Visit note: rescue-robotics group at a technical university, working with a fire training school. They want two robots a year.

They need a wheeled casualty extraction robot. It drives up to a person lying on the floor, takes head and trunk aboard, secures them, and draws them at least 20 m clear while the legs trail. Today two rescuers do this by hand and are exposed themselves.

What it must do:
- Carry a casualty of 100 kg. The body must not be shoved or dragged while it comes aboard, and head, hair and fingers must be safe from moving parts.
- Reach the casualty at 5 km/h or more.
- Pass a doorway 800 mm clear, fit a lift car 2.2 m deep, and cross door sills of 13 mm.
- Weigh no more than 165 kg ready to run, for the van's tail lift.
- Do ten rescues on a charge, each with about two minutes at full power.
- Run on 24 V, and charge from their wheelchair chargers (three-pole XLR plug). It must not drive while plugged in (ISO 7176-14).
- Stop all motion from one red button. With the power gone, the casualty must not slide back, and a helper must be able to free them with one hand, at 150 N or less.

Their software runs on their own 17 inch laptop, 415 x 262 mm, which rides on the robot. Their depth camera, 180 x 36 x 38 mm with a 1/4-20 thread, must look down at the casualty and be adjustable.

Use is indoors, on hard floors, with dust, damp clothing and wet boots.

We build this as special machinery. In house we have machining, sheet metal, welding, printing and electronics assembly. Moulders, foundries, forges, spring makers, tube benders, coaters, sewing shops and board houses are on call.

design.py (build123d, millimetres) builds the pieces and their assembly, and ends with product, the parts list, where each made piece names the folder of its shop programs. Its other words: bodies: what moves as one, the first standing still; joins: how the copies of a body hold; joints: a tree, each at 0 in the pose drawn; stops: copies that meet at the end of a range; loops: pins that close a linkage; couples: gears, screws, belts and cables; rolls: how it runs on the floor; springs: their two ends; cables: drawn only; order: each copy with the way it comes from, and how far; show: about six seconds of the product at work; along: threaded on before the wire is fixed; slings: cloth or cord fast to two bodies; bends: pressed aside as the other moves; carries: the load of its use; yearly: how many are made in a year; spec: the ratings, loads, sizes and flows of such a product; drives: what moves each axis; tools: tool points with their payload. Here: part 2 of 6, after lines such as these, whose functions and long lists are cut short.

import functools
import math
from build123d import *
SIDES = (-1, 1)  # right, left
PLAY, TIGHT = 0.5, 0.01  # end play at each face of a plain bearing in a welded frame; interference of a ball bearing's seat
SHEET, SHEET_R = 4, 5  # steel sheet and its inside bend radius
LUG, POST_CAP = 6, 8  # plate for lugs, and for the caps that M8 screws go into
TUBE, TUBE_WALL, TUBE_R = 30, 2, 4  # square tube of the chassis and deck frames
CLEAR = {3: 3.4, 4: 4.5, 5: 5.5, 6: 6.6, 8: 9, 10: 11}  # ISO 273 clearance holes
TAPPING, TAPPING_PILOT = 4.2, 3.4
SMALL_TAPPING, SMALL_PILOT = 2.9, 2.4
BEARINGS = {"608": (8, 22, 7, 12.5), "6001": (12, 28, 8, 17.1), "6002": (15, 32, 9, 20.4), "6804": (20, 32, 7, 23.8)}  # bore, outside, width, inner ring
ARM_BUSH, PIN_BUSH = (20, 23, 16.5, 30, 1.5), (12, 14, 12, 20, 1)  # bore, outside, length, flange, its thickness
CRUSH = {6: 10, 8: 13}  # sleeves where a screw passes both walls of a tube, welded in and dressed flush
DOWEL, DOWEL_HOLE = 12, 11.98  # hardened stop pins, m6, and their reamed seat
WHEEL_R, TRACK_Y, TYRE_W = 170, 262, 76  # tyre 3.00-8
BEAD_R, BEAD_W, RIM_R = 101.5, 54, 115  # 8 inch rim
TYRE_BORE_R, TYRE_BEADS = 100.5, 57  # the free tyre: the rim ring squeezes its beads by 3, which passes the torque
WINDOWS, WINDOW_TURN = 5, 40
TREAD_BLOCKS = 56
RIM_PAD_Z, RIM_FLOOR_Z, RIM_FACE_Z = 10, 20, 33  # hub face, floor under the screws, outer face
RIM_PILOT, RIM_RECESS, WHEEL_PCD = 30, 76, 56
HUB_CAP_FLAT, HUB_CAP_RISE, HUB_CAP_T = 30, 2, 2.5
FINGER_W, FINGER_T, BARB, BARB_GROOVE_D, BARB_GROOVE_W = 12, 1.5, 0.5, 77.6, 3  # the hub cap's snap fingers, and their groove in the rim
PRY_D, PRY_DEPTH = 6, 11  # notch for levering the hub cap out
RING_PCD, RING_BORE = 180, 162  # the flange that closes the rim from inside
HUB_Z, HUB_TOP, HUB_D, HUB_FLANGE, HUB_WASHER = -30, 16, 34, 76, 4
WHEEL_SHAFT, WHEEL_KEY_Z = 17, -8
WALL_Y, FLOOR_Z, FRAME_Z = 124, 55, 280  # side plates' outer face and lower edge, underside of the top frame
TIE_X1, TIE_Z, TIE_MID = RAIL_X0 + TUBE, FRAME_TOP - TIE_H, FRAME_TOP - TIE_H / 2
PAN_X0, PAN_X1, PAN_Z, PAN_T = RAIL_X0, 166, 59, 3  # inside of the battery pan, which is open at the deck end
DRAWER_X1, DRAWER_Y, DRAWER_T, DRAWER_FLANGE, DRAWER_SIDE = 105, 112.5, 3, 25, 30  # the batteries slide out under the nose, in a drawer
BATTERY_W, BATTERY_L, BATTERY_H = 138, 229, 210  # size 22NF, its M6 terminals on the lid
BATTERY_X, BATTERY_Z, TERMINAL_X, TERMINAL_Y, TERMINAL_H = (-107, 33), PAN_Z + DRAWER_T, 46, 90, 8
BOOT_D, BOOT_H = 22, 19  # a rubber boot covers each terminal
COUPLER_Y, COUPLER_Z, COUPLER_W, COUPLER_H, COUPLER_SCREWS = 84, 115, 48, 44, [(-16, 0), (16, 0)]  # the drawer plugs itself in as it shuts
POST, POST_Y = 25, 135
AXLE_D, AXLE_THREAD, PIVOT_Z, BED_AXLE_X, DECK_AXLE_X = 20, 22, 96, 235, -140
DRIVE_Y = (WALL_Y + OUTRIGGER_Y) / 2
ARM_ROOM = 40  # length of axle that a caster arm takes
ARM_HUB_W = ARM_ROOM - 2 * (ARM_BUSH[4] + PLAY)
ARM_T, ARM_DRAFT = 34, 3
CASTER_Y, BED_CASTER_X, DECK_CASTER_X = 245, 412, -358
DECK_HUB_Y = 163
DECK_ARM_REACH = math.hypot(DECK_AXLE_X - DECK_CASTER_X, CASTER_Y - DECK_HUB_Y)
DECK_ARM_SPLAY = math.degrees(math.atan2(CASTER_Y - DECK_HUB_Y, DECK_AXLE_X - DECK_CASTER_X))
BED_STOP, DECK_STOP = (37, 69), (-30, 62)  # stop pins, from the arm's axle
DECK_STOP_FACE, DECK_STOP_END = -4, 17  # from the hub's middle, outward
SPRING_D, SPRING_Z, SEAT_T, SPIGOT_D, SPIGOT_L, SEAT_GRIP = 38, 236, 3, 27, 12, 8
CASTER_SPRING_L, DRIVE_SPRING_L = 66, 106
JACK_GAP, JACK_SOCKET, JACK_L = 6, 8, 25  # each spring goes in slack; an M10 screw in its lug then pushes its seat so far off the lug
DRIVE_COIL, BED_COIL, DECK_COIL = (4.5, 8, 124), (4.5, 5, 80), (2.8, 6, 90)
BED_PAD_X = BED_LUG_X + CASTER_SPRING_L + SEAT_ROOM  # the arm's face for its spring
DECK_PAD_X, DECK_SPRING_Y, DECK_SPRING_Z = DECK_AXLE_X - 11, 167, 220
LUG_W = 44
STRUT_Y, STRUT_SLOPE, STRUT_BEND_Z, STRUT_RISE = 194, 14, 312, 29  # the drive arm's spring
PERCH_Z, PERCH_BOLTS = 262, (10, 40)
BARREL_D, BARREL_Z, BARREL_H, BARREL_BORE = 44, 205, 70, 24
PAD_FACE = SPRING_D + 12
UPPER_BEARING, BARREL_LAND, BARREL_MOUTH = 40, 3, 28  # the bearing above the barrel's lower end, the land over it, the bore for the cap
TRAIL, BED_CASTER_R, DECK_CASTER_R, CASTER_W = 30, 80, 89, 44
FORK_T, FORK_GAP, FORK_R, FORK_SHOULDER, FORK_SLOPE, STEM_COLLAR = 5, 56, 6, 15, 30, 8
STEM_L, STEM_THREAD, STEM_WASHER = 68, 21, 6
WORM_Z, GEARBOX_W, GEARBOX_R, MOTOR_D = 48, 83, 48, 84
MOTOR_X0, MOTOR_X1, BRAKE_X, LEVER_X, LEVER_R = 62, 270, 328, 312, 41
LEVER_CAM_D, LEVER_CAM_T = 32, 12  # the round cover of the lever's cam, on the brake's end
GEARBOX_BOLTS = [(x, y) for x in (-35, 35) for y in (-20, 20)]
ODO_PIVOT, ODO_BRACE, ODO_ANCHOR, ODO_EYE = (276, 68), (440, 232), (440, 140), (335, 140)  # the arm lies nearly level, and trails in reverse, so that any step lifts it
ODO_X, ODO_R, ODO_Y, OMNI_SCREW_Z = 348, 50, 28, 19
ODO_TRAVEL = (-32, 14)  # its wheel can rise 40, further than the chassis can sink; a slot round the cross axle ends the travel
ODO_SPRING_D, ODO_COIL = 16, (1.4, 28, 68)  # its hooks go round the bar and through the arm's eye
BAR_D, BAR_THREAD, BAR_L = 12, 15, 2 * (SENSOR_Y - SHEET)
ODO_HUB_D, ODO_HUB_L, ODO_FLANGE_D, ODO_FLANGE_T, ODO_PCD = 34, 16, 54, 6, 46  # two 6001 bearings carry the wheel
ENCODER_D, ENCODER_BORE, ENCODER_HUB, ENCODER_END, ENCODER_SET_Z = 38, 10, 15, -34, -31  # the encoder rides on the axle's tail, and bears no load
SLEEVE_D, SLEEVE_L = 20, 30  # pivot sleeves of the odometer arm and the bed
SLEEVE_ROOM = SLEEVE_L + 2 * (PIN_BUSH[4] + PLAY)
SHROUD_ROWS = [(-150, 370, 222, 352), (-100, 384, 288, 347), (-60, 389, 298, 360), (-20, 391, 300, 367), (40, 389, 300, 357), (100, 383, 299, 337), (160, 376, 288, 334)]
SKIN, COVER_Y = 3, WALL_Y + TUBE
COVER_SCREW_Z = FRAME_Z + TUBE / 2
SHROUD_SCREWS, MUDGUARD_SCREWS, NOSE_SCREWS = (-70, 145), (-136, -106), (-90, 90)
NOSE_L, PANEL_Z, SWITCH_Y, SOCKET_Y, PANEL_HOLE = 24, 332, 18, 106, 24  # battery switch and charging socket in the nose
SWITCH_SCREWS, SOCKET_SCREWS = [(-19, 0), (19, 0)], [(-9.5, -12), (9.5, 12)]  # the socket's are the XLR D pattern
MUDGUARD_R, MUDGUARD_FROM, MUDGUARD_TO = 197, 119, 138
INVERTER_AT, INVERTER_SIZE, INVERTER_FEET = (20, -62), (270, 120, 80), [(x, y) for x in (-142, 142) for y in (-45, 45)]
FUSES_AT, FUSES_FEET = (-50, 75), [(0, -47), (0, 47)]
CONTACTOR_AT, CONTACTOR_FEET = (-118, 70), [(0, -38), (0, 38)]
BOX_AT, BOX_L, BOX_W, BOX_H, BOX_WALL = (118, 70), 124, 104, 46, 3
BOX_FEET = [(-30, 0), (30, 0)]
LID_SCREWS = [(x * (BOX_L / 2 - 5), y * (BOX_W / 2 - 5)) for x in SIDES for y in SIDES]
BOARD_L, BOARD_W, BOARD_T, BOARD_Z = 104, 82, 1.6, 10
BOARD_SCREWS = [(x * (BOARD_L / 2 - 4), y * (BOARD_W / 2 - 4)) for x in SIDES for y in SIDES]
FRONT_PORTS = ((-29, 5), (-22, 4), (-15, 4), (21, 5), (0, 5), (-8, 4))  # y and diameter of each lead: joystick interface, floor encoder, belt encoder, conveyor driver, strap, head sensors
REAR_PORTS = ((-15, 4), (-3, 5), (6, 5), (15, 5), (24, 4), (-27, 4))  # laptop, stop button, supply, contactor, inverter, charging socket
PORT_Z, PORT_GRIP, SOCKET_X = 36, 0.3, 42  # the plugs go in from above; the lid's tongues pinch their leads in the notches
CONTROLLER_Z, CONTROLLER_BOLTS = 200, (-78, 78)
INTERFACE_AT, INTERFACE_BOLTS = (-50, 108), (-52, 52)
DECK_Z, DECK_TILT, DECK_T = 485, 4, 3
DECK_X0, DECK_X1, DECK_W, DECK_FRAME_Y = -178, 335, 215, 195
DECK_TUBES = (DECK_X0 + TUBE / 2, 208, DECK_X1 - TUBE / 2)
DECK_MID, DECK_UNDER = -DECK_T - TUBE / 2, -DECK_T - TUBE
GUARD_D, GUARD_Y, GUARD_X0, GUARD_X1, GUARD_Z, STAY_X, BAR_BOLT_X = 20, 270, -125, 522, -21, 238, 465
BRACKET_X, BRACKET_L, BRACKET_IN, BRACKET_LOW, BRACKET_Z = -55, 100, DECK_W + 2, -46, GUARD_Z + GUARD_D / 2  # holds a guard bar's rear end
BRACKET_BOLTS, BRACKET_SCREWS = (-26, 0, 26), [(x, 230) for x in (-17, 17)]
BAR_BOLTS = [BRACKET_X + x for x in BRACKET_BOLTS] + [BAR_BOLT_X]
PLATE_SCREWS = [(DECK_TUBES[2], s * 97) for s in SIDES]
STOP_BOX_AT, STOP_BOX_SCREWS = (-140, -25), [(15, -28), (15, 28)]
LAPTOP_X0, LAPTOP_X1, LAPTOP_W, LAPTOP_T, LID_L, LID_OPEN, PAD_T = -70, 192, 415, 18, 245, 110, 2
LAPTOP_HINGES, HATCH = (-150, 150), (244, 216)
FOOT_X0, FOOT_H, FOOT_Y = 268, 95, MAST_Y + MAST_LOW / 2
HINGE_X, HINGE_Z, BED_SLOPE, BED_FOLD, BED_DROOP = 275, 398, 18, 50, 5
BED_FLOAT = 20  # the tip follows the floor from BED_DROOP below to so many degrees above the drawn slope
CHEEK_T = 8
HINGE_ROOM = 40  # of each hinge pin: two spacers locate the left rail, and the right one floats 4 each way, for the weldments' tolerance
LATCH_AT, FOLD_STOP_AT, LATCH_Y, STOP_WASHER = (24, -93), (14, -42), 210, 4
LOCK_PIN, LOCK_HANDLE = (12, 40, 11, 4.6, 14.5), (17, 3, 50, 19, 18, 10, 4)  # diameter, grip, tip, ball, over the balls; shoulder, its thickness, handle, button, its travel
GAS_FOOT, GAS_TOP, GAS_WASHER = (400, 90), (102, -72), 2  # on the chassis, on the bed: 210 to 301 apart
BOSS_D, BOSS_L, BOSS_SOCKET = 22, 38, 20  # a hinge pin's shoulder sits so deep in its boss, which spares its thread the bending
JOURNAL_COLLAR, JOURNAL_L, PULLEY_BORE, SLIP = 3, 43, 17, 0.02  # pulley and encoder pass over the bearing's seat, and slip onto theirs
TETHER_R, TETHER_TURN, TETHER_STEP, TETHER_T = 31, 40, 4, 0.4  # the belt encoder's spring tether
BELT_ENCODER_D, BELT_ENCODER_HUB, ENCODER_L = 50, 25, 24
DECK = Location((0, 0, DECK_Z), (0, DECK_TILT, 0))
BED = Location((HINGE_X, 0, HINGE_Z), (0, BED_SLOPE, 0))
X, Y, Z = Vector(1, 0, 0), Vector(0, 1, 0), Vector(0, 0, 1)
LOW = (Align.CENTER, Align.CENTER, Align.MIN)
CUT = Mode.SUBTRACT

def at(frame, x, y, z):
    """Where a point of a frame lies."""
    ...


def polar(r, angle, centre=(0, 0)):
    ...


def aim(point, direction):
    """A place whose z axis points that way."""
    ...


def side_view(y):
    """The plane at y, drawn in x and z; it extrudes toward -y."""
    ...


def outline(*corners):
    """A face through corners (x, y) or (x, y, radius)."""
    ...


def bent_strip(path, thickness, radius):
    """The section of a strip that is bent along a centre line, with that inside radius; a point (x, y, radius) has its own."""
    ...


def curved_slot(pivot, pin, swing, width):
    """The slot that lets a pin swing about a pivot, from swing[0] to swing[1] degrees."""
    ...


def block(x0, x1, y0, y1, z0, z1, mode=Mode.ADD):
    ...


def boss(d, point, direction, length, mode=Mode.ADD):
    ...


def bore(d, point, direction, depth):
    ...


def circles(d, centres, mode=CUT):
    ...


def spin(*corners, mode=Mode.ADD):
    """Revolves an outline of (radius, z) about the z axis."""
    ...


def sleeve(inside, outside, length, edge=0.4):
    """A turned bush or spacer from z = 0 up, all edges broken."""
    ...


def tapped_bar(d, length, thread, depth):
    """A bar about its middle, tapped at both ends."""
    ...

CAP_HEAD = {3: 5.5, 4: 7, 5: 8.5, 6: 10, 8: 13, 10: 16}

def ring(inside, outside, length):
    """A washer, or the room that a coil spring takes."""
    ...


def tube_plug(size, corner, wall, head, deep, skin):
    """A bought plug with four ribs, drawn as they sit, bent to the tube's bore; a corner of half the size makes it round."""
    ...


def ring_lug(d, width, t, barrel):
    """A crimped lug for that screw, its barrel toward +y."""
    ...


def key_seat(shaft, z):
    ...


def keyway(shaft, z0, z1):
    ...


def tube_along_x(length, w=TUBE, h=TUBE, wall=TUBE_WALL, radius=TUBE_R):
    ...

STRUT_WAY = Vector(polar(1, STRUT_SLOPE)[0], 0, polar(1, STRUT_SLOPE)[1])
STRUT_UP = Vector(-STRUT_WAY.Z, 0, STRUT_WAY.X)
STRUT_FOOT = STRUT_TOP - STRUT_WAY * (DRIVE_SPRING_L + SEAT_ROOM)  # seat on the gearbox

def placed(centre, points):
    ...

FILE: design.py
def make_spring_perch():
    """Stands on the gearbox and takes the foot of the drive arm's spring."""
    middle = STRUT_FOOT - STRUT_WAY * LUG / 2
    corner, end = middle - STRUT_UP * (middle.Z - PERCH_Z - LUG / 2) / STRUT_UP.Z, middle + STRUT_UP * (LUG_W / 2 - 2)
    with BuildPart() as perch:
        with BuildSketch(Plane.XZ):
            add(bent_strip([(PERCH_BOLTS[0] - 14, corner.Z), (corner.X, corner.Z), (end.X, end.Z)], LUG, 8))
        extrude(amount=LUG_W / 2 - 2, both=True)
        bore(6, STRUT_FOOT, -STRUT_WAY, LUG)
        for x in PERCH_BOLTS:
            bore(CLEAR[8], (x, 0, PERCH_Z), Z, LUG)
    return perch.part


def spigot():
    """The outside of a spring's seat, from its back up."""
    return (SPRING_D / 2, 0), (SPRING_D / 2, SEAT_T), (SPIGOT_D / 2, SEAT_T), (SPIGOT_D / 2, SEAT_T + SPIGOT_L - 2), (SPIGOT_D / 2 - 2, SEAT_T + SPIGOT_L)


def make_spring_seat():
    with BuildPart() as seat:
        spin((CLEAR[6] / 2, 0), *spigot(), (6, SEAT_T + SPIGOT_L), (6, SEAT_GRIP), (CLEAR[6] / 2, SEAT_GRIP))
    return seat.part


def make_jack_seat():
    """Rides on the tip of a jack screw."""
    with BuildPart() as seat:
        spin((5.1, 0), *spigot(), (0, SEAT_T + SPIGOT_L), (0, JACK_SOCKET), (5.1, JACK_SOCKET))
    return seat.part


def make_bed_spring():
    return ring(SPRING_D - 2 * BED_COIL[0], SPRING_D, CASTER_SPRING_L)


def make_deck_spring():
    return ring(SPRING_D - 2 * DECK_COIL[0], SPRING_D, CASTER_SPRING_L)


def make_drive_spring():
    return ring(SPRING_D - 2 * DRIVE_COIL[0], SPRING_D, DRIVE_SPRING_L)


ARM_BARREL = BARREL_Z - PIVOT_Z  # the barrel's lower end, above the axle
BED_PAD_Z, DECK_PAD_Z = SPRING_Z - PIVOT_Z, DECK_SPRING_Z - PIVOT_Z
BED_HUB_D, DECK_HUB_D = 46, 58
BED_HUB_FACES, DECK_HUB_FACES = [BED_HUB_D + 2] * 2, [DECK_HUB_D + 12, ARM_BUSH[3] + 4]  # a deck-side arm's inner face clears the axle rib
BED_ARM_OUTLINE = [(-8, -30, 12), (-24, 18, 30), (58, 170, 50), (BED_CASTER_X - BED_AXLE_X, 176), (BED_CASTER_X - BED_AXLE_X, 118), (106, 114, 45), (8, -30, 8)]
DECK_ARM_OUTLINE = [(-20, -16, 12), (-20, 22, 30), (42, 166, 60), (190, 186, 90), (DECK_ARM_REACH, 174), (DECK_ARM_REACH, 116), (150, 122, 90), (74, 94, 60), (20, -16, 12)]


def arm_casting(corners, reach, hub_d, hub_w, pad):
    """A caster arm as cast, lying on its parting: blade, hub, spring pad and barrel, with stock on the faces that are machined."""
    with BuildPart() as arm:
        extrude(outline(*corners), ARM_T / 2, taper=ARM_DRAFT)
        fillet(arm.edges().group_by(Axis.Z)[-1], 4)
        Cone(hub_d / 2, hub_d / 2 - hub_w / 2 * math.tan(math.radians(ARM_DRAFT)), hub_w / 2, align=LOW)
        mirror(about=Plane.XY)
        for point, direction, d, length in (((reach, ARM_BARREL - 2, 0), Y, BARREL_D, BARREL_H + 4), ((*pad, 0), X, ARM_T - 2, 40)):
            with Locations(aim(point, direction)):
                add(coned_boss(d, length))
    return arm.part


def coned_boss(d, length):
    """A boss that lies on the parting: its ends are coned for draft."""
    with BuildPart() as part:
        spin((0, -1), (d / 2, 0), (d / 2, length), (0, length + 1))
    return part.part


def machine_barrel(x, y):
    """Faces a caster barrel, and bores it from below for two 6001 bearings; the upper one bears on a land."""
    _, outside, width, _ = BEARINGS["6001"]
    bore(BARREL_D + 2, (x, y, ARM_BARREL), -Z, 4)
    bore(BARREL_D + 2, (x, y, ARM_BARREL + BARREL_H), Z, 4)
    bore(BARREL_BORE, (x, y, ARM_BARREL), Z, BARREL_H)
    bore(outside - TIGHT, (x, y, ARM_BARREL), Z, UPPER_BEARING + width)
    with Locations((x, y, ARM_BARREL)):
        Cone(outside / 2 + 0.5, outside / 2, 0.5, align=LOW, mode=CUT)
    bore(BARREL_MOUTH, (x, y, ARM_BARREL + UPPER_BEARING + width + BARREL_LAND), Z, BARREL_H)
    with Locations((x, y, ARM_BARREL + BARREL_H - 0.5)):
        Cone(BARREL_MOUTH / 2, BARREL_MOUTH / 2 + 0.5, 0.5, align=LOW, mode=CUT)


def machine_hub(faces):
    """Spot faces for the bushes' flanges, the right one first, and their seat."""
    for side, face in zip(SIDES, faces):
        bore(face, (0, side * ARM_HUB_W / 2, 0), side * Y, 20)
    bore(ARM_BUSH[1], (0, -ARM_ROOM, 0), Y, 2 * ARM_ROOM)


def machine_pad(point, into):
    """Face and thread for a spring seat."""
    bore(PAD_FACE, point, -into, 14)
    bore(6, point, into, 12)
    bore(5, point, into, 16)


@functools.cache
def bed_arm_casting():
    return arm_casting(BED_ARM_OUTLINE, BED_CASTER_X - BED_AXLE_X, BED_HUB_D, ARM_HUB_W + 4, (BED_PAD_X - BED_AXLE_X - 2, BED_PAD_Z))


@functools.cache
def deck_arm_casting():
    return arm_casting(DECK_ARM_OUTLINE, DECK_ARM_REACH, DECK_HUB_D, 52, (5, DECK_PAD_Z))


def deck_arm_plane(side):
    """The parting of a deck-side arm, which splays outward."""
    along = Vector(-polar(1, DECK_ARM_SPLAY)[0], side * polar(1, DECK_ARM_SPLAY)[1], 0)
    return Plane((0, 0, 0), along, along.cross(Z))


def make_bed_arm():
    with BuildPart() as arm:
        add(Plane.XZ * bed_arm_casting())
        machine_barrel(BED_CASTER_X - BED_AXLE_X, 0)
        machine_hub(BED_HUB_FACES)
        machine_pad((BED_PAD_X - BED_AXLE_X, 0, BED_PAD_Z), X)
        bore(DOWEL_HOLE, (BED_STOP[0], -ARM_T, BED_STOP[1]), Y, 2 * ARM_T)
    return arm.part


def deck_arm(side):
    with BuildPart() as arm:
        add(deck_arm_plane(side) * deck_arm_casting())
        machine_barrel(DECK_CASTER_X - DECK_AXLE_X, side * (CASTER_Y - DECK_HUB_Y))
        machine_hub(DECK_HUB_FACES[::side])
        machine_pad((DECK_PAD_X - DECK_AXLE_X, side * (DECK_SPRING_Y - DECK_HUB_Y), DECK_PAD_Z), -X)
        pin = (DECK_STOP[0], side * DECK_STOP_FACE, DECK_STOP[1])
        bore(DOWEL + 4, pin, -side * Y, 12)
        bore(DOWEL_HOLE, pin, side * Y, DECK_STOP_END - DECK_STOP_FACE)
    return arm.part


def make_right_deck_arm():
    return deck_arm(-1)


def make_left_deck_arm():
    return deck_arm(1)


# ---------------------------------------------------------------- casters

def caster_fork(wheel_r):
    """Bent from plate, twice at each shoulder; the top of its crown is the origin."""
    axle, half, drop = wheel_r - BARREL_Z + STEM_COLLAR, (FORK_GAP + FORK_T) / 2, FORK_SHOULDER * math.tan(math.radians(FORK_SLOPE))
    straight, leg = -FORK_T - drop - 12, [(-half, axle - 20), (-half, -FORK_T / 2 - drop), (FORK_SHOULDER - half, -FORK_T / 2)]
    with BuildPart() as fork:
        with BuildSketch(Plane.YZ):
            add(bent_strip([*leg, *[(-y, z) for y, z in leg[::-1]]], FORK_T, FORK_R))
        extrude(amount=2 * TRAIL, both=True)
        with BuildSketch(Plane.XZ):
            add(outline((-20, 0), (-20, straight, 8), (-TRAIL - 19, axle - 15, 13), (-TRAIL + 9, axle - 15, 13), (20, straight - 4, 8), (20, 0)))
        extrude(amount=FORK_GAP, both=True, mode=Mode.INTERSECT)
        bore(BEARINGS["6001"][0] + 0.2, (0, 0, 0), -Z, FORK_T)
        bore(8.3, (-TRAIL, -FORK_GAP, axle), Y, 2 * FORK_GAP)
    return fork.part


def make_bed_fork():
    return caster_fork(BED_CASTER_R)


def make_deck_fork():
    return caster_fork(DECK_CASTER_R)


def make_caster_stem():
    """Its collar's top is the origin; M10 at the upper end."""
    d, race = BEARINGS["6001"][0], 17
    with BuildPart() as stem:
        spin((0, -STEM_COLLAR - FORK_T), (d / 2, -STEM_COLLAR - FORK_T), (d / 2, -STEM_COLLAR), (race / 2, -STEM_COLLAR), (race / 2, 0), (d / 2, 0),
             (d / 2, STEM_L - STEM_THREAD - 1), (5, STEM_L - STEM_THREAD), (5, STEM_L - 1), (4, STEM_L), (0, STEM_L))
    return stem.part


def make_stem_spacer():
    return sleeve(12.2, 16, UPPER_BEARING - BEARINGS["6001"][2], 0.3)


def make_stem_washer():
    """Its rim stands over the barrel's land, and keeps the caster in when the robot is lifted."""
    neck = BARREL_LAND + PLAY
    with BuildPart() as washer:
        spin((5.1, 0), (8.5, 0), (8.5, neck), (BARREL_MOUTH / 2 - 0.5, neck), (BARREL_MOUTH / 2 - 0.5, STEM_WASHER), (5.1, STEM_WASHER))
    return washer.part


def make_barrel_cap():
    return tube_plug(30, 15, (30 - BARREL_MOUTH) / 2, 4, 13, 1.6)


def make_wheel_spacer():
    return sleeve(8.2, 12, CASTER_W - 2 * BEARINGS["608"][2], 0.3)


def make_fork_spacer():
    return sleeve(8.2, 12, (FORK_GAP - CASTER_W) / 2, 0.3)


def caster_hub(r):
    """The moulded centre of a bought caster wheel, with two 608 seats."""
    half, seat = CASTER_W / 2, BEARINGS["608"][1] / 2 - TIGHT
    edge = [(8, half - 7), (seat, half - 7), (seat, half), (17, half, 1), (22, 9, 4), (r - 34, 9, 6), (r - 26, half - 4), (r - 22, half - 4)]
    with BuildPart() as hub:
        spin(*edge, *[(c[0], -c[1], *c[2:]) for c in edge[::-1]])
    return hub.part


def caster_tyre(r):
    half = CASTER_W / 2
    with BuildPart() as tyre:
        spin((r - 22, -half, 3), (r, -half, 15), (r, half, 15), (r - 22, half, 3))
    return tyre.part


# ---------------------------------------------------------------- drive wheels: z points outward

def make_tyre():
    """Foam-filled 3.00-8, ribbed, with blocks on its shoulders."""
    edge = [(TYRE_BORE_R, TYRE_BEADS / 2, 2.5), (RIM_R + 0.5, TYRE_BEADS / 2), (124, TYRE_W / 2, 14), (WHEEL_R - 6, TYRE_W / 2, 22), (WHEEL_R, 11)]
    with BuildPart() as tyre:
        spin(*edge, *[(c[0], -c[1], *c[2:]) for c in edge[::-1]])
        for z in (-16, -6, 6, 16):
            spin((WHEEL_R - 4, z - 1.2), (WHEEL_R + 1, z - 1.2), (WHEEL_R + 1, z + 1.2), (WHEEL_R - 4, z + 1.2), mode=CUT)
        notches = [Rot(0, 0, 360 * (k + (s > 0) / 2) / TREAD_BLOCKS) * Location((WHEEL_R - 3, 0, s * 26), (0, -s * 28, 0)) for s in SIDES for k in range(TREAD_BLOCKS)]
        with Locations(*notches):
            Box(9, 3, 24, mode=CUT)
    return tyre.part


RING_SCREWS = [polar(RING_PCD / 2, 360 * (k + 0.5) / WINDOWS) for k in range(WINDOWS)]
WHEEL_SCREWS = [polar(WHEEL_PCD / 2, 360 * (k + 0.5) / WINDOWS) for k in range(WINDOWS)]
PRY_NOTCH = (*polar(RIM_RECESS / 2 + 1, 180), RIM_FACE_Z)


def rim_window(grow):
    return outline((51 - grow, -14 - grow, 12 + grow), (84 + grow, -37 - grow, 14 + grow), (94 + grow, 0, 60 + grow), (84 + grow, 37 + grow, 14 + grow), (51 - grow, 14 + grow, 12 + grow))


@functools.cache
def rim_casting():
    """Parted behind the outer flange, with stock on the hub face and the inner end."""
    parting, back = BEAD_W / 2, -BEAD_W / 2 - 2
    with BuildPart() as rim:
        spin((0, RIM_PAD_Z - 2), (42, RIM_PAD_Z - 2, 2), (46, 17, 3), (93.5, 17, 3), (95, back), (BEAD_R - 1, back), (BEAD_R, parting, 2), (RIM_R, parting), (RIM_R - 1, 35, 3), (104, 35, 3), (98, 30, 4), (60, 31.5, 60), (44, RIM_FACE_Z), (0, RIM_FACE_Z))
        for x, y in RING_SCREWS:
            with Locations((x, y, back)):
                Cone(7, 9, 18 - back, align=LOW)
        for k in range(WINDOWS):
            for z, grow in ((16, 0.5), (RIM_FACE_Z + 0.5, 4)):
                loft([Location((0, 0, h), (0, 0, 360 * k / WINDOWS)) * rim_window(g) for h, g in ((parting, 0), (z, grow))], ruled=True, mode=CUT)
    return rim.part


def make_rim():
    with BuildPart() as rim:
        add(rim_casting())
        bore(2 * RIM_R, (0, 0, -BEAD_W / 2), -Z, 3)
        bore(90, (0, 0, RIM_PAD_Z), -Z, 3)
        bore(RIM_PILOT, (0, 0, 0), Z, RIM_FACE_Z)
        bore(RIM_RECESS, (0, 0, RIM_FLOOR_Z), Z, RIM_FACE_Z)
        bore(BARB_GROOVE_D, (0, 0, RIM_FLOOR_Z), Z, BARB_GROOVE_W)
        bore(PRY_D, PRY_NOTCH, -Z, PRY_DEPTH)
        for x, y in WHEEL_SCREWS:
            bore(CLEAR[8], (x, y, 0), Z, RIM_FACE_Z)
        for x, y in RING_SCREWS:
            bore(6, (x, y, -BEAD_W / 2), Z, 15)
            bore(5, (x, y, -BEAD_W / 2), Z, 19)
    return rim.part


def make_rim_ring():
    with BuildPart() as flange:
        with BuildSketch():
            Circle(RIM_R)
            Circle(RING_BORE / 2, mode=CUT)
            circles(CLEAR[6], RING_SCREWS)
        extrude(amount=SHEET)
    return flange.part


def make_wheel_hub():
    with BuildPart() as hub:
        pilot = RIM_PILOT / 2 - 0.03
        spin((WHEEL_SHAFT / 2, HUB_Z), (HUB_D / 2 - 1, HUB_Z), (HUB_D / 2, HUB_Z + 1), (HUB_D / 2, 0), (HUB_FLANGE / 2, 0), (HUB_FLANGE / 2, RIM_PAD_Z), (pilot, RIM_PAD_Z), (pilot, HUB_TOP - 1), (pilot - 1, HUB_TOP), (WHEEL_SHAFT / 2, HUB_TOP))
        keyway(WHEEL_SHAFT, HUB_Z, HUB_TOP)
        for x, y in WHEEL_SCREWS:
            bore(8, (x, y, 0), Z, RIM_PAD_Z)
    return hub.part


def make_hub_cap():
    """Snaps into the rim over the wheel screws, on a finger between each two; its outer edge is flush with the rim's face."""
    edge, r, tip, floor = RIM_RECESS / 2 - 0.2, RIM_RECESS / 2 - 0.4, RIM_RECESS / 2 + BARB, RIM_FLOOR_Z - RIM_FACE_Z
    finger = outline((r - FINGER_T, -1), (r - FINGER_T, floor), (r - 0.2, floor), (tip, floor + 1.9), (tip, floor + 2.4), (r, floor + 3.3), (r, -1))
    span = math.degrees(FINGER_W / r)
    with BuildPart() as cap:
        spin((0, HUB_CAP_RISE - HUB_CAP_T), (HUB_CAP_FLAT / 2, HUB_CAP_RISE - HUB_CAP_T), (edge, -HUB_CAP_T), (edge, 0), (HUB_CAP_FLAT / 2, HUB_CAP_RISE), (0, HUB_CAP_RISE))
        for k in range(WINDOWS):
            revolve(Rot(0, 0, 360 * k / WINDOWS - span / 2) * (Plane.XZ * finger), Axis.Z, span)
    return cap.part


# ---------------------------------------------------------------- wheel gearmotor, bought: about the wheel's axis, the motor toward +x

def make_gearbox():
    with BuildPart() as case:
        boss(2 * GEARBOX_R - 2, (0, -GEARBOX_W / 2, 0), Y, GEARBOX_W)
        fillet(case.edges().filter_by(GeomType.CIRCLE), 6)
        boss(60, (-50, 0, WORM_Z), X, 104)
        boss(MOTOR_D, (MOTOR_X0 - 10, 0, WORM_Z), X, 10)
        block(-46, 46, -32, 32, -GEARBOX_R, -22)
        block(-4, 51, -40, 40, 30, PERCH_Z - WHEEL_R)
        bore(82, (0, -26, 0), Y, 52)  # oil room of the wheel
        bore(36, (-36, 0, WORM_Z), X, 82)  # and of the worm
        bore(22.1, (0, -GEARBOX_W, 0), Y, 2 * GEARBOX_W)
        bore(12.1, (-46, 0, WORM_Z), X, 110)
        for x, y in GEARBOX_BOLTS:
            bore(8, (x, y, -GEARBOX_R), Z, 14)
        for x in PERCH_BOLTS:
            for side in SIDES:
                bore(8, (x, side * (STRUT_Y - DRIVE_Y), PERCH_Z - WHEEL_R), -Z, 14)
    return case.part


def make_output_shaft():
    """Worm wheel and shaft, along z from the middle of the gearbox."""
    out = TRACK_Y - DRIVE_Y
    with BuildPart() as shaft:
        spin((0, -41), (11, -41), (11, -25.8), (16, -25.8), (16, -10), (38.5, -10), (38.5, 10), (16, 10), (16, 25.8), (11, 25.8), (11, out + HUB_Z), (WHEEL_SHAFT / 2, out + HUB_Z),
             (WHEEL_SHAFT / 2, out + HUB_TOP - 2), (WHEEL_SHAFT / 2 - 1, out + HUB_TOP - 1), (0, out + HUB_TOP - 1))
        key_seat(WHEEL_SHAFT, out + WHEEL_KEY_Z)
        bore(8, (0, 0, out + HUB_TOP - 1), -Z, 18)
    return shaft.part


def make_wheel_stator():
    """Can, magnets and end shields, along z."""
    with BuildPart() as can:
        spin((6.05, MOTOR_X0), (MOTOR_D / 2, MOTOR_X0), (MOTOR_D / 2, MOTOR_X1, 2), (6.05, MOTOR_X1), (6.05, MOTOR_X1 - 10), (38, MOTOR_X1 - 10), (38, 205), (29.5, 205), (29.5, 95), (38, 95), (38, MOTOR_X0 + 10), (6.05, MOTOR_X0 + 10))
    return can.part


def make_wheel_armature():
    """Worm, core, commutator and brake disc on one shaft, along z."""
    steps = [(6, -45), (9, -30), (6, 30), (12, MOTOR_X0 + 10.2), (28.5, 88), (17, 212), (12, 245), (6, MOTOR_X1 - 10.2), (28, MOTOR_X1 + 6), (0, MOTOR_X1 + 11)]
    with BuildPart() as rotor:
        spin((0, steps[0][1]), *[p for (r, z), (_, end) in zip(steps, steps[1:]) for p in ((r, z), (r, end))], (0, steps[-1][1]))
    return rotor.part


def make_wheel_brake():
    """Spring-applied brake under its cover, along z."""
    with BuildPart() as brake:
        spin((6.5, MOTOR_X1), (39, MOTOR_X1), (39, BRAKE_X, 8), (0, BRAKE_X), (0, MOTOR_X1 + 11.3), (30, MOTOR_X1 + 11.3), (30, MOTOR_X1 + 5.7), (6.5, MOTOR_X1 + 5.7))
        boss(14, (0, 0, LEVER_X), X, LEVER_R)
        boss(LEVER_CAM_D, (LEVER_R, 0, LEVER_X + 8), Z, LEVER_CAM_T)
        fillet(brake.edges().group_by(Axis.Z)[-1], 2)
    return brake.part


def make_freewheel_lever():
    with BuildPart() as lever:
        spin((0, 0), (4, 0), (4, 24), (7.5, 28), (8.5, 62, 7), (0, 62))
    return lever.part


# ---------------------------------------------------------------- odometer

def make_sensor_plate():
    """Its ear takes a gas spring, and its leg the odometer's pivot."""
    (ear, ear_z), leg, low = GAS_FOOT, ODO_PIVOT[0], 124
    with BuildPart() as plate:
        with BuildSketch(side_view(SHEET)):
            add(outline((232, low, 6), (leg - 24, low, 8), (leg - 20, FLOOR_Z, 10), (leg + 14, FLOOR_Z, 12), (leg + 30, low, 20), (ear - 50, low, 30), (ear - 14, ear_z - 16, 14), (ear + 14, ear_z - 16, 14),
                        (ear + 36, low, 10), (454, low, 10), (454, 246, 10), (232, 246, 6)))
            circles(CLEAR[6], [ODO_PIVOT, ODO_BRACE, ODO_ANCHOR])
            circles(8.5, [GAS_FOOT])
            with Locations((314, 185)):
                RectangleRounded(72, 74, 16, mode=CUT)
            with Locations((395, 185)):
                with GridLocations(22, 24, 3, 4):
                    Circle(4, mode=CUT)
        extrude(amount=SHEET)
    return plate.part


def make_sensor_bar():
    return tapped_bar(BAR_D, BAR_L, 6, BAR_THREAD)


ODO_HUB_SCREWS = [polar(ODO_PCD / 2, 90 + 120 * k) for k in range(3)]
ENCODER_SCREWS = [(s * ODO_PCD / 2, 0) for s in SIDES]
ODO_BEARINGS = (-ODO_FLANGE_T, ODO_HUB_L - BEARINGS["6001"][2])
OMNI_Z = ODO_Y + SHEET / 2


def make_odometer_arm():
    (x, z), (eye, eye_z), r = ODO_PIVOT, ODO_EYE, ODO_FLANGE_D / 2 + 2
    with BuildPart() as arm:
        with BuildSketch(side_view(SHEET / 2)):
            add(outline((ODO_X + r, ODO_R - r - 14, r - 1), (ODO_X + r, ODO_R + r - 6, r - 1), (eye + 8, eye_z - 26, 20), (eye + 8, eye_z + 8, 7), (x - 48, z + 66, 24), (x - 74, z + 2, 16), (x - 4, z - 17, 30)))
            circles(SLEEVE_D + 0.2, [ODO_PIVOT])
            circles(ODO_HUB_D + 0.2, [(ODO_X, ODO_R)])
            circles(CLEAR[3], placed((ODO_X, ODO_R), ODO_HUB_SCREWS))
            circles(4, [ODO_EYE])
            circles(40, [(x + 32, z + 36)])
            add(curved_slot(ODO_PIVOT, (BED_AXLE_X, PIVOT_Z), ODO_TRAVEL, AXLE_D + 0.4), mode=CUT)
        extrude(amount=SHEET)
    return arm.part


def make_odometer_hub():
    """Its flange lies on the arm at z = 0, and it has a 6001 seat in each end."""
    _, outside, width, _ = BEARINGS["6001"]
    seat, land, r, rim = (outside - TIGHT) / 2, BARREL_BORE / 2, ODO_HUB_D / 2, ODO_FLANGE_D / 2
    near, far = ODO_BEARINGS
    with BuildPart() as hub:
        spin((seat + 0.5, near), (rim, near), (rim, 0), (r, 0), (r, ODO_HUB_L - 0.5), (r - 0.5, ODO_HUB_L), (seat + 0.5, ODO_HUB_L), (seat, ODO_HUB_L - 0.5), (seat, far), (land, far), (land, near + width), (seat, near + width), (seat, near + 0.5))
        for x, y in ODO_HUB_SCREWS + ENCODER_SCREWS:
            bore(3, (x, y, 0), -Z, ODO_FLANGE_T)
    return hub.part


ODO_AXLE_Z = (ENCODER_END - ODO_FLANGE_T, -ODO_FLANGE_T, ODO_HUB_L, OMNI_Z - 11, OMNI_Z + 24)  # tail, bearing seat, collar, wheel seat, end
ODO_AXLE_D = (ENCODER_BORE - SLIP, BEARINGS["6001"][0] - SLIP, 16, BEARINGS["6001"][0] - SLIP)


def make_odometer_axle():
    edge = [(d / 2, z) for d, ends in zip(ODO_AXLE_D, zip(ODO_AXLE_Z, ODO_AXLE_Z[1:])) for z in ends]
    with BuildPart() as axle:
        spin((0, ODO_AXLE_Z[0]), *edge, (0, ODO_AXLE_Z[-1]))
        chamfer([e for e in axle.edges().filter_by(GeomType.CIRCLE) if e.arc_center.Z < ODO_AXLE_Z[0] + 1 or e.arc_center.Z > ODO_AXLE_Z[-1] - 1 or e.arc_center.Z < 0 and e.radius > ENCODER_BORE / 2], 0.5)
    return axle.part


def make_pivot_sleeve():
    return sleeve(PIN_BUSH[1], SLEEVE_D, SLEEVE_L)


def make_odometer_spacer():
    return sleeve(BAR_D + 0.3, 16, (BAR_L - SLEEVE_ROOM) / 2, 0.3)


ODO_SPRING_L = ODO_ANCHOR[0] - BAR_D / 2 - ODO_EYE[0] - 8


def make_odometer_spring():
    return ring(ODO_SPRING_D - 2 * ODO_COIL[0], ODO_SPRING_D, ODO_SPRING_L)


def hollow_encoder(d, hub):
    """Rides on its shaft; z = 0 is the face that its tether is screwed to."""
    with BuildPart() as body:
        spin((hub / 2 + 0.1, -TETHER_STEP - ENCODER_L), (d / 2, -TETHER_STEP - ENCODER_L, 2), (d / 2, -TETHER_STEP), (hub / 2 + 0.1, -TETHER_STEP))
    return body.part


def encoder_tether(reach, turn, hub):
    """Keeps an encoder from turning, and gives way to its shaft's run-out."""
    low, high = TETHER_T / 2 - TETHER_STEP, -TETHER_T / 2
    wing = [(reach - 9, low), (reach - 5, high), (reach + 4, high)]
    with BuildPart() as tether:
        with BuildSketch(Plane.XZ.rotated((0, 0, turn))):
            add(bent_strip([*[(-x, z) for x, z in wing[::-1]], *wing], TETHER_T, 0.5))
        extrude(amount=6, both=True)
        boss(2 * (reach - 11), (0, 0, -TETHER_STEP), Z, TETHER_T)
        bore(hub + 2, (0, 0, -TETHER_STEP), Z, TETHER_T)
    return tether.part

def make_floor_encoder():
    return hollow_encoder(ENCODER_D, ENCODER_HUB)


def make_floor_encoder_tether():
    with BuildPart() as tether:
        add(encoder_tether(ODO_PCD / 2, 0, ENCODER_HUB))
        for x, y in ENCODER_SCREWS:
            bore(CLEAR[3], (x, y, 0), -Z, TETHER_T)
    return tether.part


def make_floor_encoder_hub():
    r, collar = ENCODER_BORE / 2, -TETHER_STEP - ENCODER_L - 0.2
    with BuildPart() as hub:
        spin((r, -2), (ENCODER_HUB / 2, -2), (ENCODER_HUB / 2, collar), (r + 5, collar), (r + 5, ENCODER_END), (r, ENCODER_END))
        bore(3, (0, 0, ENCODER_SET_Z), X, r + 5)
    return hub.part


def make_omni_wheel():
    """Two rows of eight rollers on a hub; its middle is the origin."""
    with BuildPart() as wheel:
        spin((6, -11), (ODO_R - 12, -11), (ODO_R - 12, 11), (12, 11), (12, 24), (6, 24))
        for row in SIDES:
            for k in range(8):
                start = Location((0, 0, row * 8), (0, 0, 45 * k + 22.5 * (row > 0))) * Plane.XZ.location * Pos(ODO_R - 7.5, 0)
                revolve(start * Face(Wire.make_circle(7.5)), Axis.Z, 33)
        bore(4, (0, 0, OMNI_SCREW_Z), X, 12)
    return wheel.part


# ---------------------------------------------------------------- shrouds

def shroud_section(x, top, edge_y, edge_z):
    """A slice of the skin: a crown over the gearbox that flares out over the tyre."""
    span, drop = edge_y - COVER_Y - 1, top - edge_z
    upper = [Vector(x, COVER_Y + 1 + span * f, top - drop * g) for f, g in ((0, 0), (0.3, 0.1), (0.55, 0.5), (0.8, 0.76), (1, 1))]
    lower = [p - Z * (SKIN + 0.5) for p in upper]
    return Face(Wire([Edge.make_spline(upper), Edge.make_line(upper[-1], lower[-1]), Edge.make_spline(lower[::-1]), Edge.make_line(lower[0], upper[0])]))


def make_left_shroud():
    with BuildPart() as shroud:
        loft([shroud_section(*row) for row in SHROUD_ROWS])
        first, last = SHROUD_ROWS[0], SHROUD_ROWS[-1]
        with BuildSketch(side_view(COVER_Y + SKIN)):  # the wall that is screwed to the top rail
            with BuildLine():
                crest = Spline((first[0] - 2, first[1] + 2), *[(x, top + 2.5) for x, top, _, _ in SHROUD_ROWS[1:-1]], (last[0] + 2, last[1] + 2))
                Polyline(crest @ 1, (last[0] + 2, FRAME_Z + 4), (-88, FRAME_Z + 4), (-88, 350), (first[0] - 2, 350), crest @ 0)
            make_face()
        extrude(amount=SKIN, dir=-Y)
        for x in SHROUD_SCREWS:
            bore(CLEAR[4], (x, COVER_Y, COVER_SCREW_Z), Y, SKIN)
    return shroud.part


def make_right_shroud():
    with BuildPart() as shroud:
        add(mirror(make_left_shroud(), Plane.XZ, mode=Mode.PRIVATE))
    return shroud.part


def mudguard(side):
    centre, middle = (0, WHEEL_R), (MUDGUARD_FROM + MUDGUARD_TO) / 2
    with BuildPart() as guard:
        with BuildSketch(side_view(side * COVER_Y)):
            with BuildLine():
                arcs = [ThreePointArc(*[polar(r, a, centre) for a in (MUDGUARD_FROM, middle, MUDGUARD_TO)]) for r in (MUDGUARD_R, MUDGUARD_R - SHEET)]
                Line(arcs[0] @ 0, arcs[1] @ 0)
                Line(arcs[0] @ 1, arcs[1] @ 1)
            make_face()
        extrude(amount=TRACK_Y + TYRE_W / 2 - 2 - COVER_Y, dir=side * Y)
        fillet(guard.edges().filter_by(GeomType.LINE).group_by(Axis((0, 0, 0), side * Y))[-1].sort_by(Axis.Z)[0], 25)
        with BuildSketch(side_view(side * COVER_Y)):
            add(outline((-149, FRAME_Z + 4, 3), (-92, FRAME_Z + 4, 3), (-92, 346, 3), (-112, 346, 20), (-149, 306, 8)))
            circles(CLEAR[4], [(x, COVER_SCREW_Z) for x in MUDGUARD_SCREWS])
        extrude(amount=SKIN, dir=side * Y)
    return guard.part


def make_left_mudguard():
    return mudguard(1)


def make_right_mudguard():
    return mudguard(-1)


def make_nose_cover():
    """Closes the deck end; its open side, at x = 0, lies on the rear tube."""
    with BuildPart() as nose:
        for wall, mode in ((0, Mode.ADD), (SKIN, CUT)):
            with BuildSketch(Plane.XZ):
                add(outline((wall, FRAME_Z + 2 + wall), (wall - NOSE_L, FRAME_Z + 2 + wall, 8 - wall), (wall - NOSE_L, 372 - wall, 20 - wall), (wall, 372 - wall)))
            extrude(amount=COVER_Y + SKIN - wall, both=True, mode=mode)
        with BuildSketch(Plane.XZ):  # it arches over the batteries' way
            add(outline((0, FRAME_Z + 2), (-NOSE_L, FRAME_Z + 2, 8), (-NOSE_L, TIE_Z + SKIN), (0, TIE_Z + SKIN)))
        extrude(amount=WALL_Y, both=True)
        block(-NOSE_L, 0, SKIN - WALL_Y, WALL_Y - SKIN, FRAME_Z, TIE_Z, CUT)
        for y in NOSE_SCREWS:
            boss(14, (0, y, TIE_MID), -X, NOSE_L - 2)
            bore(CLEAR[4], (0, y, TIE_MID), -X, SKIN)
            bore(10, (-SKIN, y, TIE_MID), -X, NOSE_L)
        for y, screws, d in ((SWITCH_Y, SWITCH_SCREWS, 4), (SOCKET_Y, SOCKET_SCREWS, 3)):
            bore(PANEL_HOLE, (-NOSE_L, y, PANEL_Z), X, SKIN)
            for across, up in screws:
                bore(CLEAR[d], (-NOSE_L, y + across, PANEL_Z + up), X, SKIN)
    return nose.part


# ---------------------------------------------------------------- electrics

def make_battery():
    with BuildPart() as battery:
        with BuildSketch():
            RectangleRounded(BATTERY_W, BATTERY_L, 6)
        extrude(amount=BATTERY_H)
        fillet(battery.edges().group_by(Axis.Z)[0], 3)
        for side in SIDES:
            boss(18, (TERMINAL_X, side * TERMINAL_Y, BATTERY_H), Z, TERMINAL_H)
            bore(6, (TERMINAL_X, side * TERMINAL_Y, BATTERY_H + TERMINAL_H), -Z, 12)
    return battery.part


def make_terminal_boot():
    """Stands on the lid and grips the screw's head; the lug or link leaves it toward +y."""
    r, neck, grip = BOOT_D / 2, TERMINAL_H + 3, CAP_HEAD[6] / 2 - 0.1
    with BuildPart() as boot:
        spin((r - 1.5, 0), (r, 0), (r, BOOT_H, 3), (0, BOOT_H), (0, TERMINAL_H + 8), (grip, TERMINAL_H + 8), (grip, neck), (r - 1.5, neck))
        block(-8.5, 8.5, 0, r, 0, neck, CUT)
    return boot.part


TERMINALS = (BATTERY_X[0] + TERMINAL_X, BATTERY_X[1] - TERMINAL_X)
TERMINAL_Z = BATTERY_Z + BATTERY_H + TERMINAL_H
LUG_TURNS = (-60, -90)  # the rear lead passes outside the front terminal


def make_cut_out():
    """The series link between the batteries, with its thermal cut-out."""
    half = (TERMINALS[1] - TERMINALS[0]) / 2
    with BuildPart() as link:
        with BuildSketch():
            SlotCenterToCenter(2 * half, 16)
            circles(CLEAR[6], [(-half, 0), (half, 0)])
        extrude(amount=2)
        block(BOOT_D / 2 + 0.5 - half, half - BOOT_D / 2 - 0.5, -12, 12, -6, 10)
    return link.part


COUPLER_L = (PAN_X1 - DRAWER_X1 - DRAWER_T) / 2


def coupler_half(pins):
    """Half of the drawer's connector, its mounting face on z = 0; the pins are on the dead side, the shrouded sleeves on the batteries'."""
    with BuildPart() as half:
        with BuildSketch():
            RectangleRounded(COUPLER_W, COUPLER_H, 4)
        extrude(amount=COUPLER_L)
        for side in SIDES:
            boss(10, (side * 11, 0, COUPLER_L), Z, 14) if pins else bore(10.4, (side * 11, 0, COUPLER_L), -Z, 15)
        for x, y in COUPLER_SCREWS:
            bore(5, (x, y, 0), Z, 10)
    return half.part


def make_drawer_socket():
    return coupler_half(False)


def make_drawer_plug():
    return coupler_half(True)


def make_battery_lug():
    return ring_lug(6, 14, 2, 9)


def make_earth_lug():
    return ring_lug(5, 9, 0.8, 4)


def footed_case(length, width, height, feet):
    """The case of a bought module, on a 2 mm foot plate with fixing holes."""
    with BuildPart() as case:
        with BuildSketch():
            RectangleRounded(length, width, 4)
        extrude(amount=height)
        with BuildSketch():
            RectangleRounded(max(length - 10, 2 * feet[-1][0] + 12), max(width - 10, 2 * feet[-1][1] + 12), 3)
            circles(CLEAR[4], feet)
        extrude(amount=2)
    return case.part


def make_inverter():
    with BuildPart() as inverter:
        add(footed_case(*INVERTER_SIZE, INVERTER_FEET))
        with Locations((0, 0, INVERTER_SIZE[2])):
            with GridLocations(0, 12, 1, 9):
                Box(INVERTER_SIZE[0] - 10, 6, 10, mode=CUT)  # cooling ribs
    return inverter.part


def make_fuse_block():
    with BuildPart() as fuses:
        add(footed_case(44, 80, 30, FUSES_FEET))
        with Locations((0, 0, 30)):
            with GridLocations(0, 17, 1, 4):
                Box(28, 9, 10, align=LOW)
    return fuses.part


def make_contactor():
    with BuildPart() as contactor:
        add(footed_case(38, 60, 44, CONTACTOR_FEET))
        boss(30, (0, 0, 44), Z, 20)
    return contactor.part


def make_battery_switch():
    """Its mounting face on z = 0, the knob toward -z."""
    with BuildPart() as switch:
        with BuildSketch():
            RectangleRounded(50, 38, 6)
        extrude(amount=36)
        for x, y in SWITCH_SCREWS:
            bore(4, (x, y, 0), Z, 8)
    return switch.part


def make_switch_knob():
    with BuildPart() as knob:
        boss(PANEL_HOLE - 1, (0, 0, 0), -Z, 6)
        block(-3.5, 3.5, -10.5, 10.5, -20, -6)
        fillet(knob.edges().filter_by(Axis.X).group_by(Axis.Z)[0], 4)
    return knob.part


def make_charge_socket():
    """XLR socket, D size, fitted from behind; its mounting face on z = 0."""
    with BuildPart() as socket:
        with BuildSketch():
            RectangleRounded(26, 31, 3.5)
            circles(3, SOCKET_SCREWS)
        extrude(amount=4)
        boss(23.6, (0, 0, -SKIN), Z, 25)
        add(ring(16, 19.2, 14).moved(Pos(0, 0, -SKIN)), mode=CUT)
        for k in range(3):
            bore(2.5, (*polar(4, 180 + 90 * k), -SKIN), Z, 10)
    return socket.part


def make_wheel_controller():
    """Its heat-sink face on z = 0; x is up when mounted."""
    with BuildPart() as controller:
        add(footed_case(110, 140, 42, [(0, y) for y in CONTROLLER_BOLTS]))
        for y in CONTROLLER_BOLTS:
            bore(CLEAR[5], (0, y, 0), Z, 2)
        with Locations((0, 0, 42)):
            with GridLocations(50, 80, 2, 2):
                Box(20, 34, 8, align=LOW)  # keyed sockets
    return controller.part


def make_joystick_interface():
    """Turns the board's voltages into the power module's bus messages; x is up when mounted."""
    with BuildPart() as interface:
        add(footed_case(56, 90, 28, [(0, y) for y in INTERFACE_BOLTS]))
        for y in INTERFACE_BOLTS:
            bore(CLEAR[5], (0, y, 0), Z, 2)
        with Locations((12, 0, 28)):
            with GridLocations(0, 44, 1, 2):
                Box(14, 30, 6, align=LOW)  # keyed sockets
    return interface.part


def make_control_box():
    with BuildPart() as box:
        with BuildSketch():
            RectangleRounded(BOX_L, BOX_W, 5)
        extrude(amount=BOX_H)
        with BuildSketch(Plane.XY.offset(BOX_WALL)):
            RectangleRounded(BOX_L - 2 * BOX_WALL, BOX_W - 2 * BOX_WALL, 2)
        extrude(amount=BOX_H, mode=CUT)
        for x, y in LID_SCREWS:
            boss(8, (x, y, 0), Z, BOX_H)
            bore(SMALL_PILOT, (x, y, BOX_H), -Z, 10)
        for x, y in BOARD_SCREWS:
            boss(7, (x, y, 0), Z, BOARD_Z)
            bore(SMALL_PILOT, (x, y, BOARD_Z), -Z, 9)
        for x, y in BOX_FEET:
            bore(CLEAR[4], (x, y, 0), Z, BOX_WALL)
        for end, ports in zip(SIDES, (REAR_PORTS, FRONT_PORTS)):  # the plugged leads drop into notches
            for y, d in ports:
                block(end * (BOX_L / 2 - BOX_WALL), end * BOX_L, y - d / 2, y + d / 2, PORT_Z, BOX_H, CUT)
                bore(d, (end * BOX_L / 2, y, PORT_Z), -end * X, BOX_WALL)
    return box.part


def make_control_lid():
    with BuildPart() as lid:
        with BuildSketch():
            RectangleRounded(BOX_L, BOX_W, 5)
            circles(CLEAR[3], LID_SCREWS)
            with Locations((-15, 0)):  # vents, away from the 240 V corner
                with GridLocations(10, 0, 6, 1):
                    SlotOverall(40, 3, rotation=90, mode=CUT)
        extrude(amount=BOX_WALL)
        for end, ports in zip(SIDES, (REAR_PORTS, FRONT_PORTS)):
            for y, d in ports:
                block(end * (BOX_L / 2 - BOX_WALL), end * BOX_L / 2, y - d / 2 + 0.25, y + d / 2 - 0.25, PORT_Z + d / 2 - PORT_GRIP - BOX_H, 0)
    return lid.part


def make_control_board():
    with BuildPart() as board:
        with BuildSketch():
            Rectangle(BOARD_L, BOARD_W)
            circles(3.2, BOARD_SCREWS)
        extrude(amount=BOARD_T)
    return board.part


# ---------------------------------------------------------------- deck

CROSS_L = 2 * (DECK_FRAME_Y - TUBE)


def make_deck_rail():
    with BuildPart() as rail:
        tube_along_x(DECK_X1 - DECK_X0)
    return rail.part


def make_mast_bearer():
    with BuildPart() as tube:
        tube_along_x(CROSS_L)
        for _, y in PLATE_SCREWS:
            bore(TAPPING_PILOT, (CROSS_L / 2 + y, 0, TUBE / 2), -Z, TUBE_WALL)
    return tube.part


def make_deck_bearer():
    with BuildPart() as tube:
        tube_along_x(CROSS_L)
        for side in SIDES:
            bore(CRUSH[8], (CROSS_L / 2 + side * POST_Y, 0, TUBE / 2), -Z, TUBE)
    return tube.part


def make_frame_plug():
    return tube_plug(TUBE, TUBE_R, TUBE_WALL, 4, 13, 1.6)


def make_small_crush_sleeve():
    return sleeve(CLEAR[6], CRUSH[6], TUBE, 0.3)


def make_large_crush_sleeve():
    return sleeve(CLEAR[8], CRUSH[8], TUBE, 0.3)


def make_deck_plate():
    """Narrower at the front, where the bed's rails fold past it."""
    edge = [(DECK_X0, DECK_W, 8), (250, DECK_W, 8), (265, DECK_FRAME_Y - 2, 8), (DECK_X1, DECK_FRAME_Y - 2, 8)]
    with BuildPart() as plate:
        with BuildSketch():
            add(outline(*edge, *[(x, -y, r) for x, y, r in edge[::-1]]))
            circles(CLEAR[8], [(x, s * POST_Y) for x in DECK_TUBES[:2] for s in SIDES])
            with Locations(*[(DECK_X1, s * (FOOT_Y + SHEET / 2)) for s in SIDES]):  # the mast's feet stand up through it
                Rectangle(2 * (DECK_X1 - FOOT_X0 + 2), SHEET + 2, mode=CUT)
            circles(CLEAR[4], placed(STOP_BOX_AT, STOP_BOX_SCREWS) + PLATE_SCREWS)
            with Locations(((LAPTOP_X0 + LAPTOP_X1) / 2, 0)):  # the laptop is the lid over fuses and control box
                RectangleRounded(*HATCH, 15, mode=CUT)
            with Locations((-115, -125), (-115, 125)):  # hand holes, which leads pass too
                RectangleRounded(50, 76, 8, mode=CUT)
        extrude(amount=-DECK_T)
    return plate.part


HINGE_ON_DECK = at(DECK.inverse(), HINGE_X, 0, HINGE_Z)


def on_cheek(point, fold=0):
    """Where a point of the bed lies beside the deck."""
    p = at(DECK.inverse() * BED * Rot(0, -fold, 0), point[0], 0, point[1])
    return p.X, p.Z


def make_hinge_cheek():
    x, z = HINGE_ON_DECK.X, HINGE_ON_DECK.Z
    with BuildPart() as cheek:
        with BuildSketch(side_view(CHEEK_T)):
            add(outline((x - 22, -8, 3), (x + 40, -8, 3), (x + 40, DECK_UNDER, 10), (x + 20, z - 22, 16), (x - 22, z - 22, 16)))
            circles(BOSS_D + 0.2, [(x, z)])
        extrude(amount=CHEEK_T)
    return cheek.part


def make_latch_cheek():
    """The left cheek also carries the bed's stop slot, the slot that the lock pin floats in, and the hole that locks the folded bed."""
    x, z = HINGE_ON_DECK.X, HINGE_ON_DECK.Z
    with BuildPart() as cheek:
        with BuildSketch(side_view(CHEEK_T)):
            add(outline((x - 22, -8, 3), (x + 50, -8, 3), (x + 104, z - 56, 24), (x + 48, z - 112, 100), (x - 26, z - 112, 14)))
            circles(BOSS_D + 0.2, [(x, z)])
            add(curved_slot((x, z), on_cheek(FOLD_STOP_AT), (-BED_DROOP, BED_FOLD), CAP_HEAD[10] + 0.4), mode=CUT)
            add(curved_slot((x, z), on_cheek(LATCH_AT), (-BED_DROOP - 1, BED_FLOAT), LOCK_PIN[0] + 1), mode=CUT)
            circles(LOCK_PIN[0] + 1, [on_cheek(LATCH_AT, BED_FOLD)])
        extrude(amount=CHEEK_T)
    return cheek.part


def make_hinge_spacer():
    return sleeve(PIN_BUSH[0] + 0.3, SLEEVE_D, (HINGE_ROOM - SLEEVE_ROOM) / 2, 0.3)


def make_hinge_boss():
    """Welded through a cheek, whose outer face is z = 0."""
    with BuildPart() as hub:
        spin((5, -BOSS_L), (BOSS_D / 2 - 0.5, -BOSS_L), (BOSS_D / 2, 0.5 - BOSS_L), (BOSS_D / 2, 0), (PIN_BUSH[0] / 2, 0), (PIN_BUSH[0] / 2, -BOSS_SOCKET), (5, -BOSS_SOCKET))
    return hub.part


def make_guard_bar():
    with BuildPart() as bar:
        add(ring(GUARD_D - 4, GUARD_D, GUARD_X1 - GUARD_X0), rotation=(0, 90, 0))
        for x in BAR_BOLTS:
            bore(CLEAR[5], (x - GUARD_X0, -GUARD_D, 0), Y, 2 * GUARD_D)
    return bar.part


def make_bar_bracket():
    """The left one, about its middle; the guard bar lies in its corner."""
    top, out = BRACKET_Z + SHEET / 2, GUARD_Y + (GUARD_D + SHEET) / 2
    with BuildPart() as bracket:
        with BuildSketch(Plane.YZ):
            add(bent_strip([(BRACKET_IN, top), (out, top), (out, BRACKET_LOW)], SHEET, SHEET_R))
        extrude(amount=BRACKET_L / 2, both=True)
        for x in BRACKET_BOLTS:
            bore(CLEAR[5], (x, GUARD_Y, GUARD_Z), Y, GUARD_D)
        for x, y in BRACKET_SCREWS:
            bore(CLEAR[8], (x, y, BRACKET_Z), Z, SHEET)
    return bracket.part


def make_bracket_lug():
    """Welded to the deck rail, under the bracket."""
    half, out = BRACKET_L / 2 - 15, BRACKET_SCREWS[0][1] + 11
    with BuildPart() as lug:
        with BuildSketch():
            add(outline((-half, DECK_FRAME_Y), (half, DECK_FRAME_Y), (half, out, 8), (-half, out, 8)))
            circles(8, BRACKET_SCREWS)
        extrude(amount=POST_CAP)
    return lug.part


def make_bar_plug():
    return tube_plug(GUARD_D, GUARD_D / 2, 2, 3, 11, 1.2)


def make_bar_stay():
    """Welded from the deck rail, at x = 0, to the guard bar; y is up from the rail's middle."""
    reach, bar, half = GUARD_Y - DECK_FRAME_Y, GUARD_Z - DECK_MID, TUBE / 2 - TUBE_R
    with BuildPart() as stay:
        with BuildSketch():
            add(outline((0, -half), (reach, bar - 7), (reach, bar + 7), (0, half)))
            circles(GUARD_D, [(reach, bar)])
        extrude(amount=LUG / 2, both=True)
    return stay.part
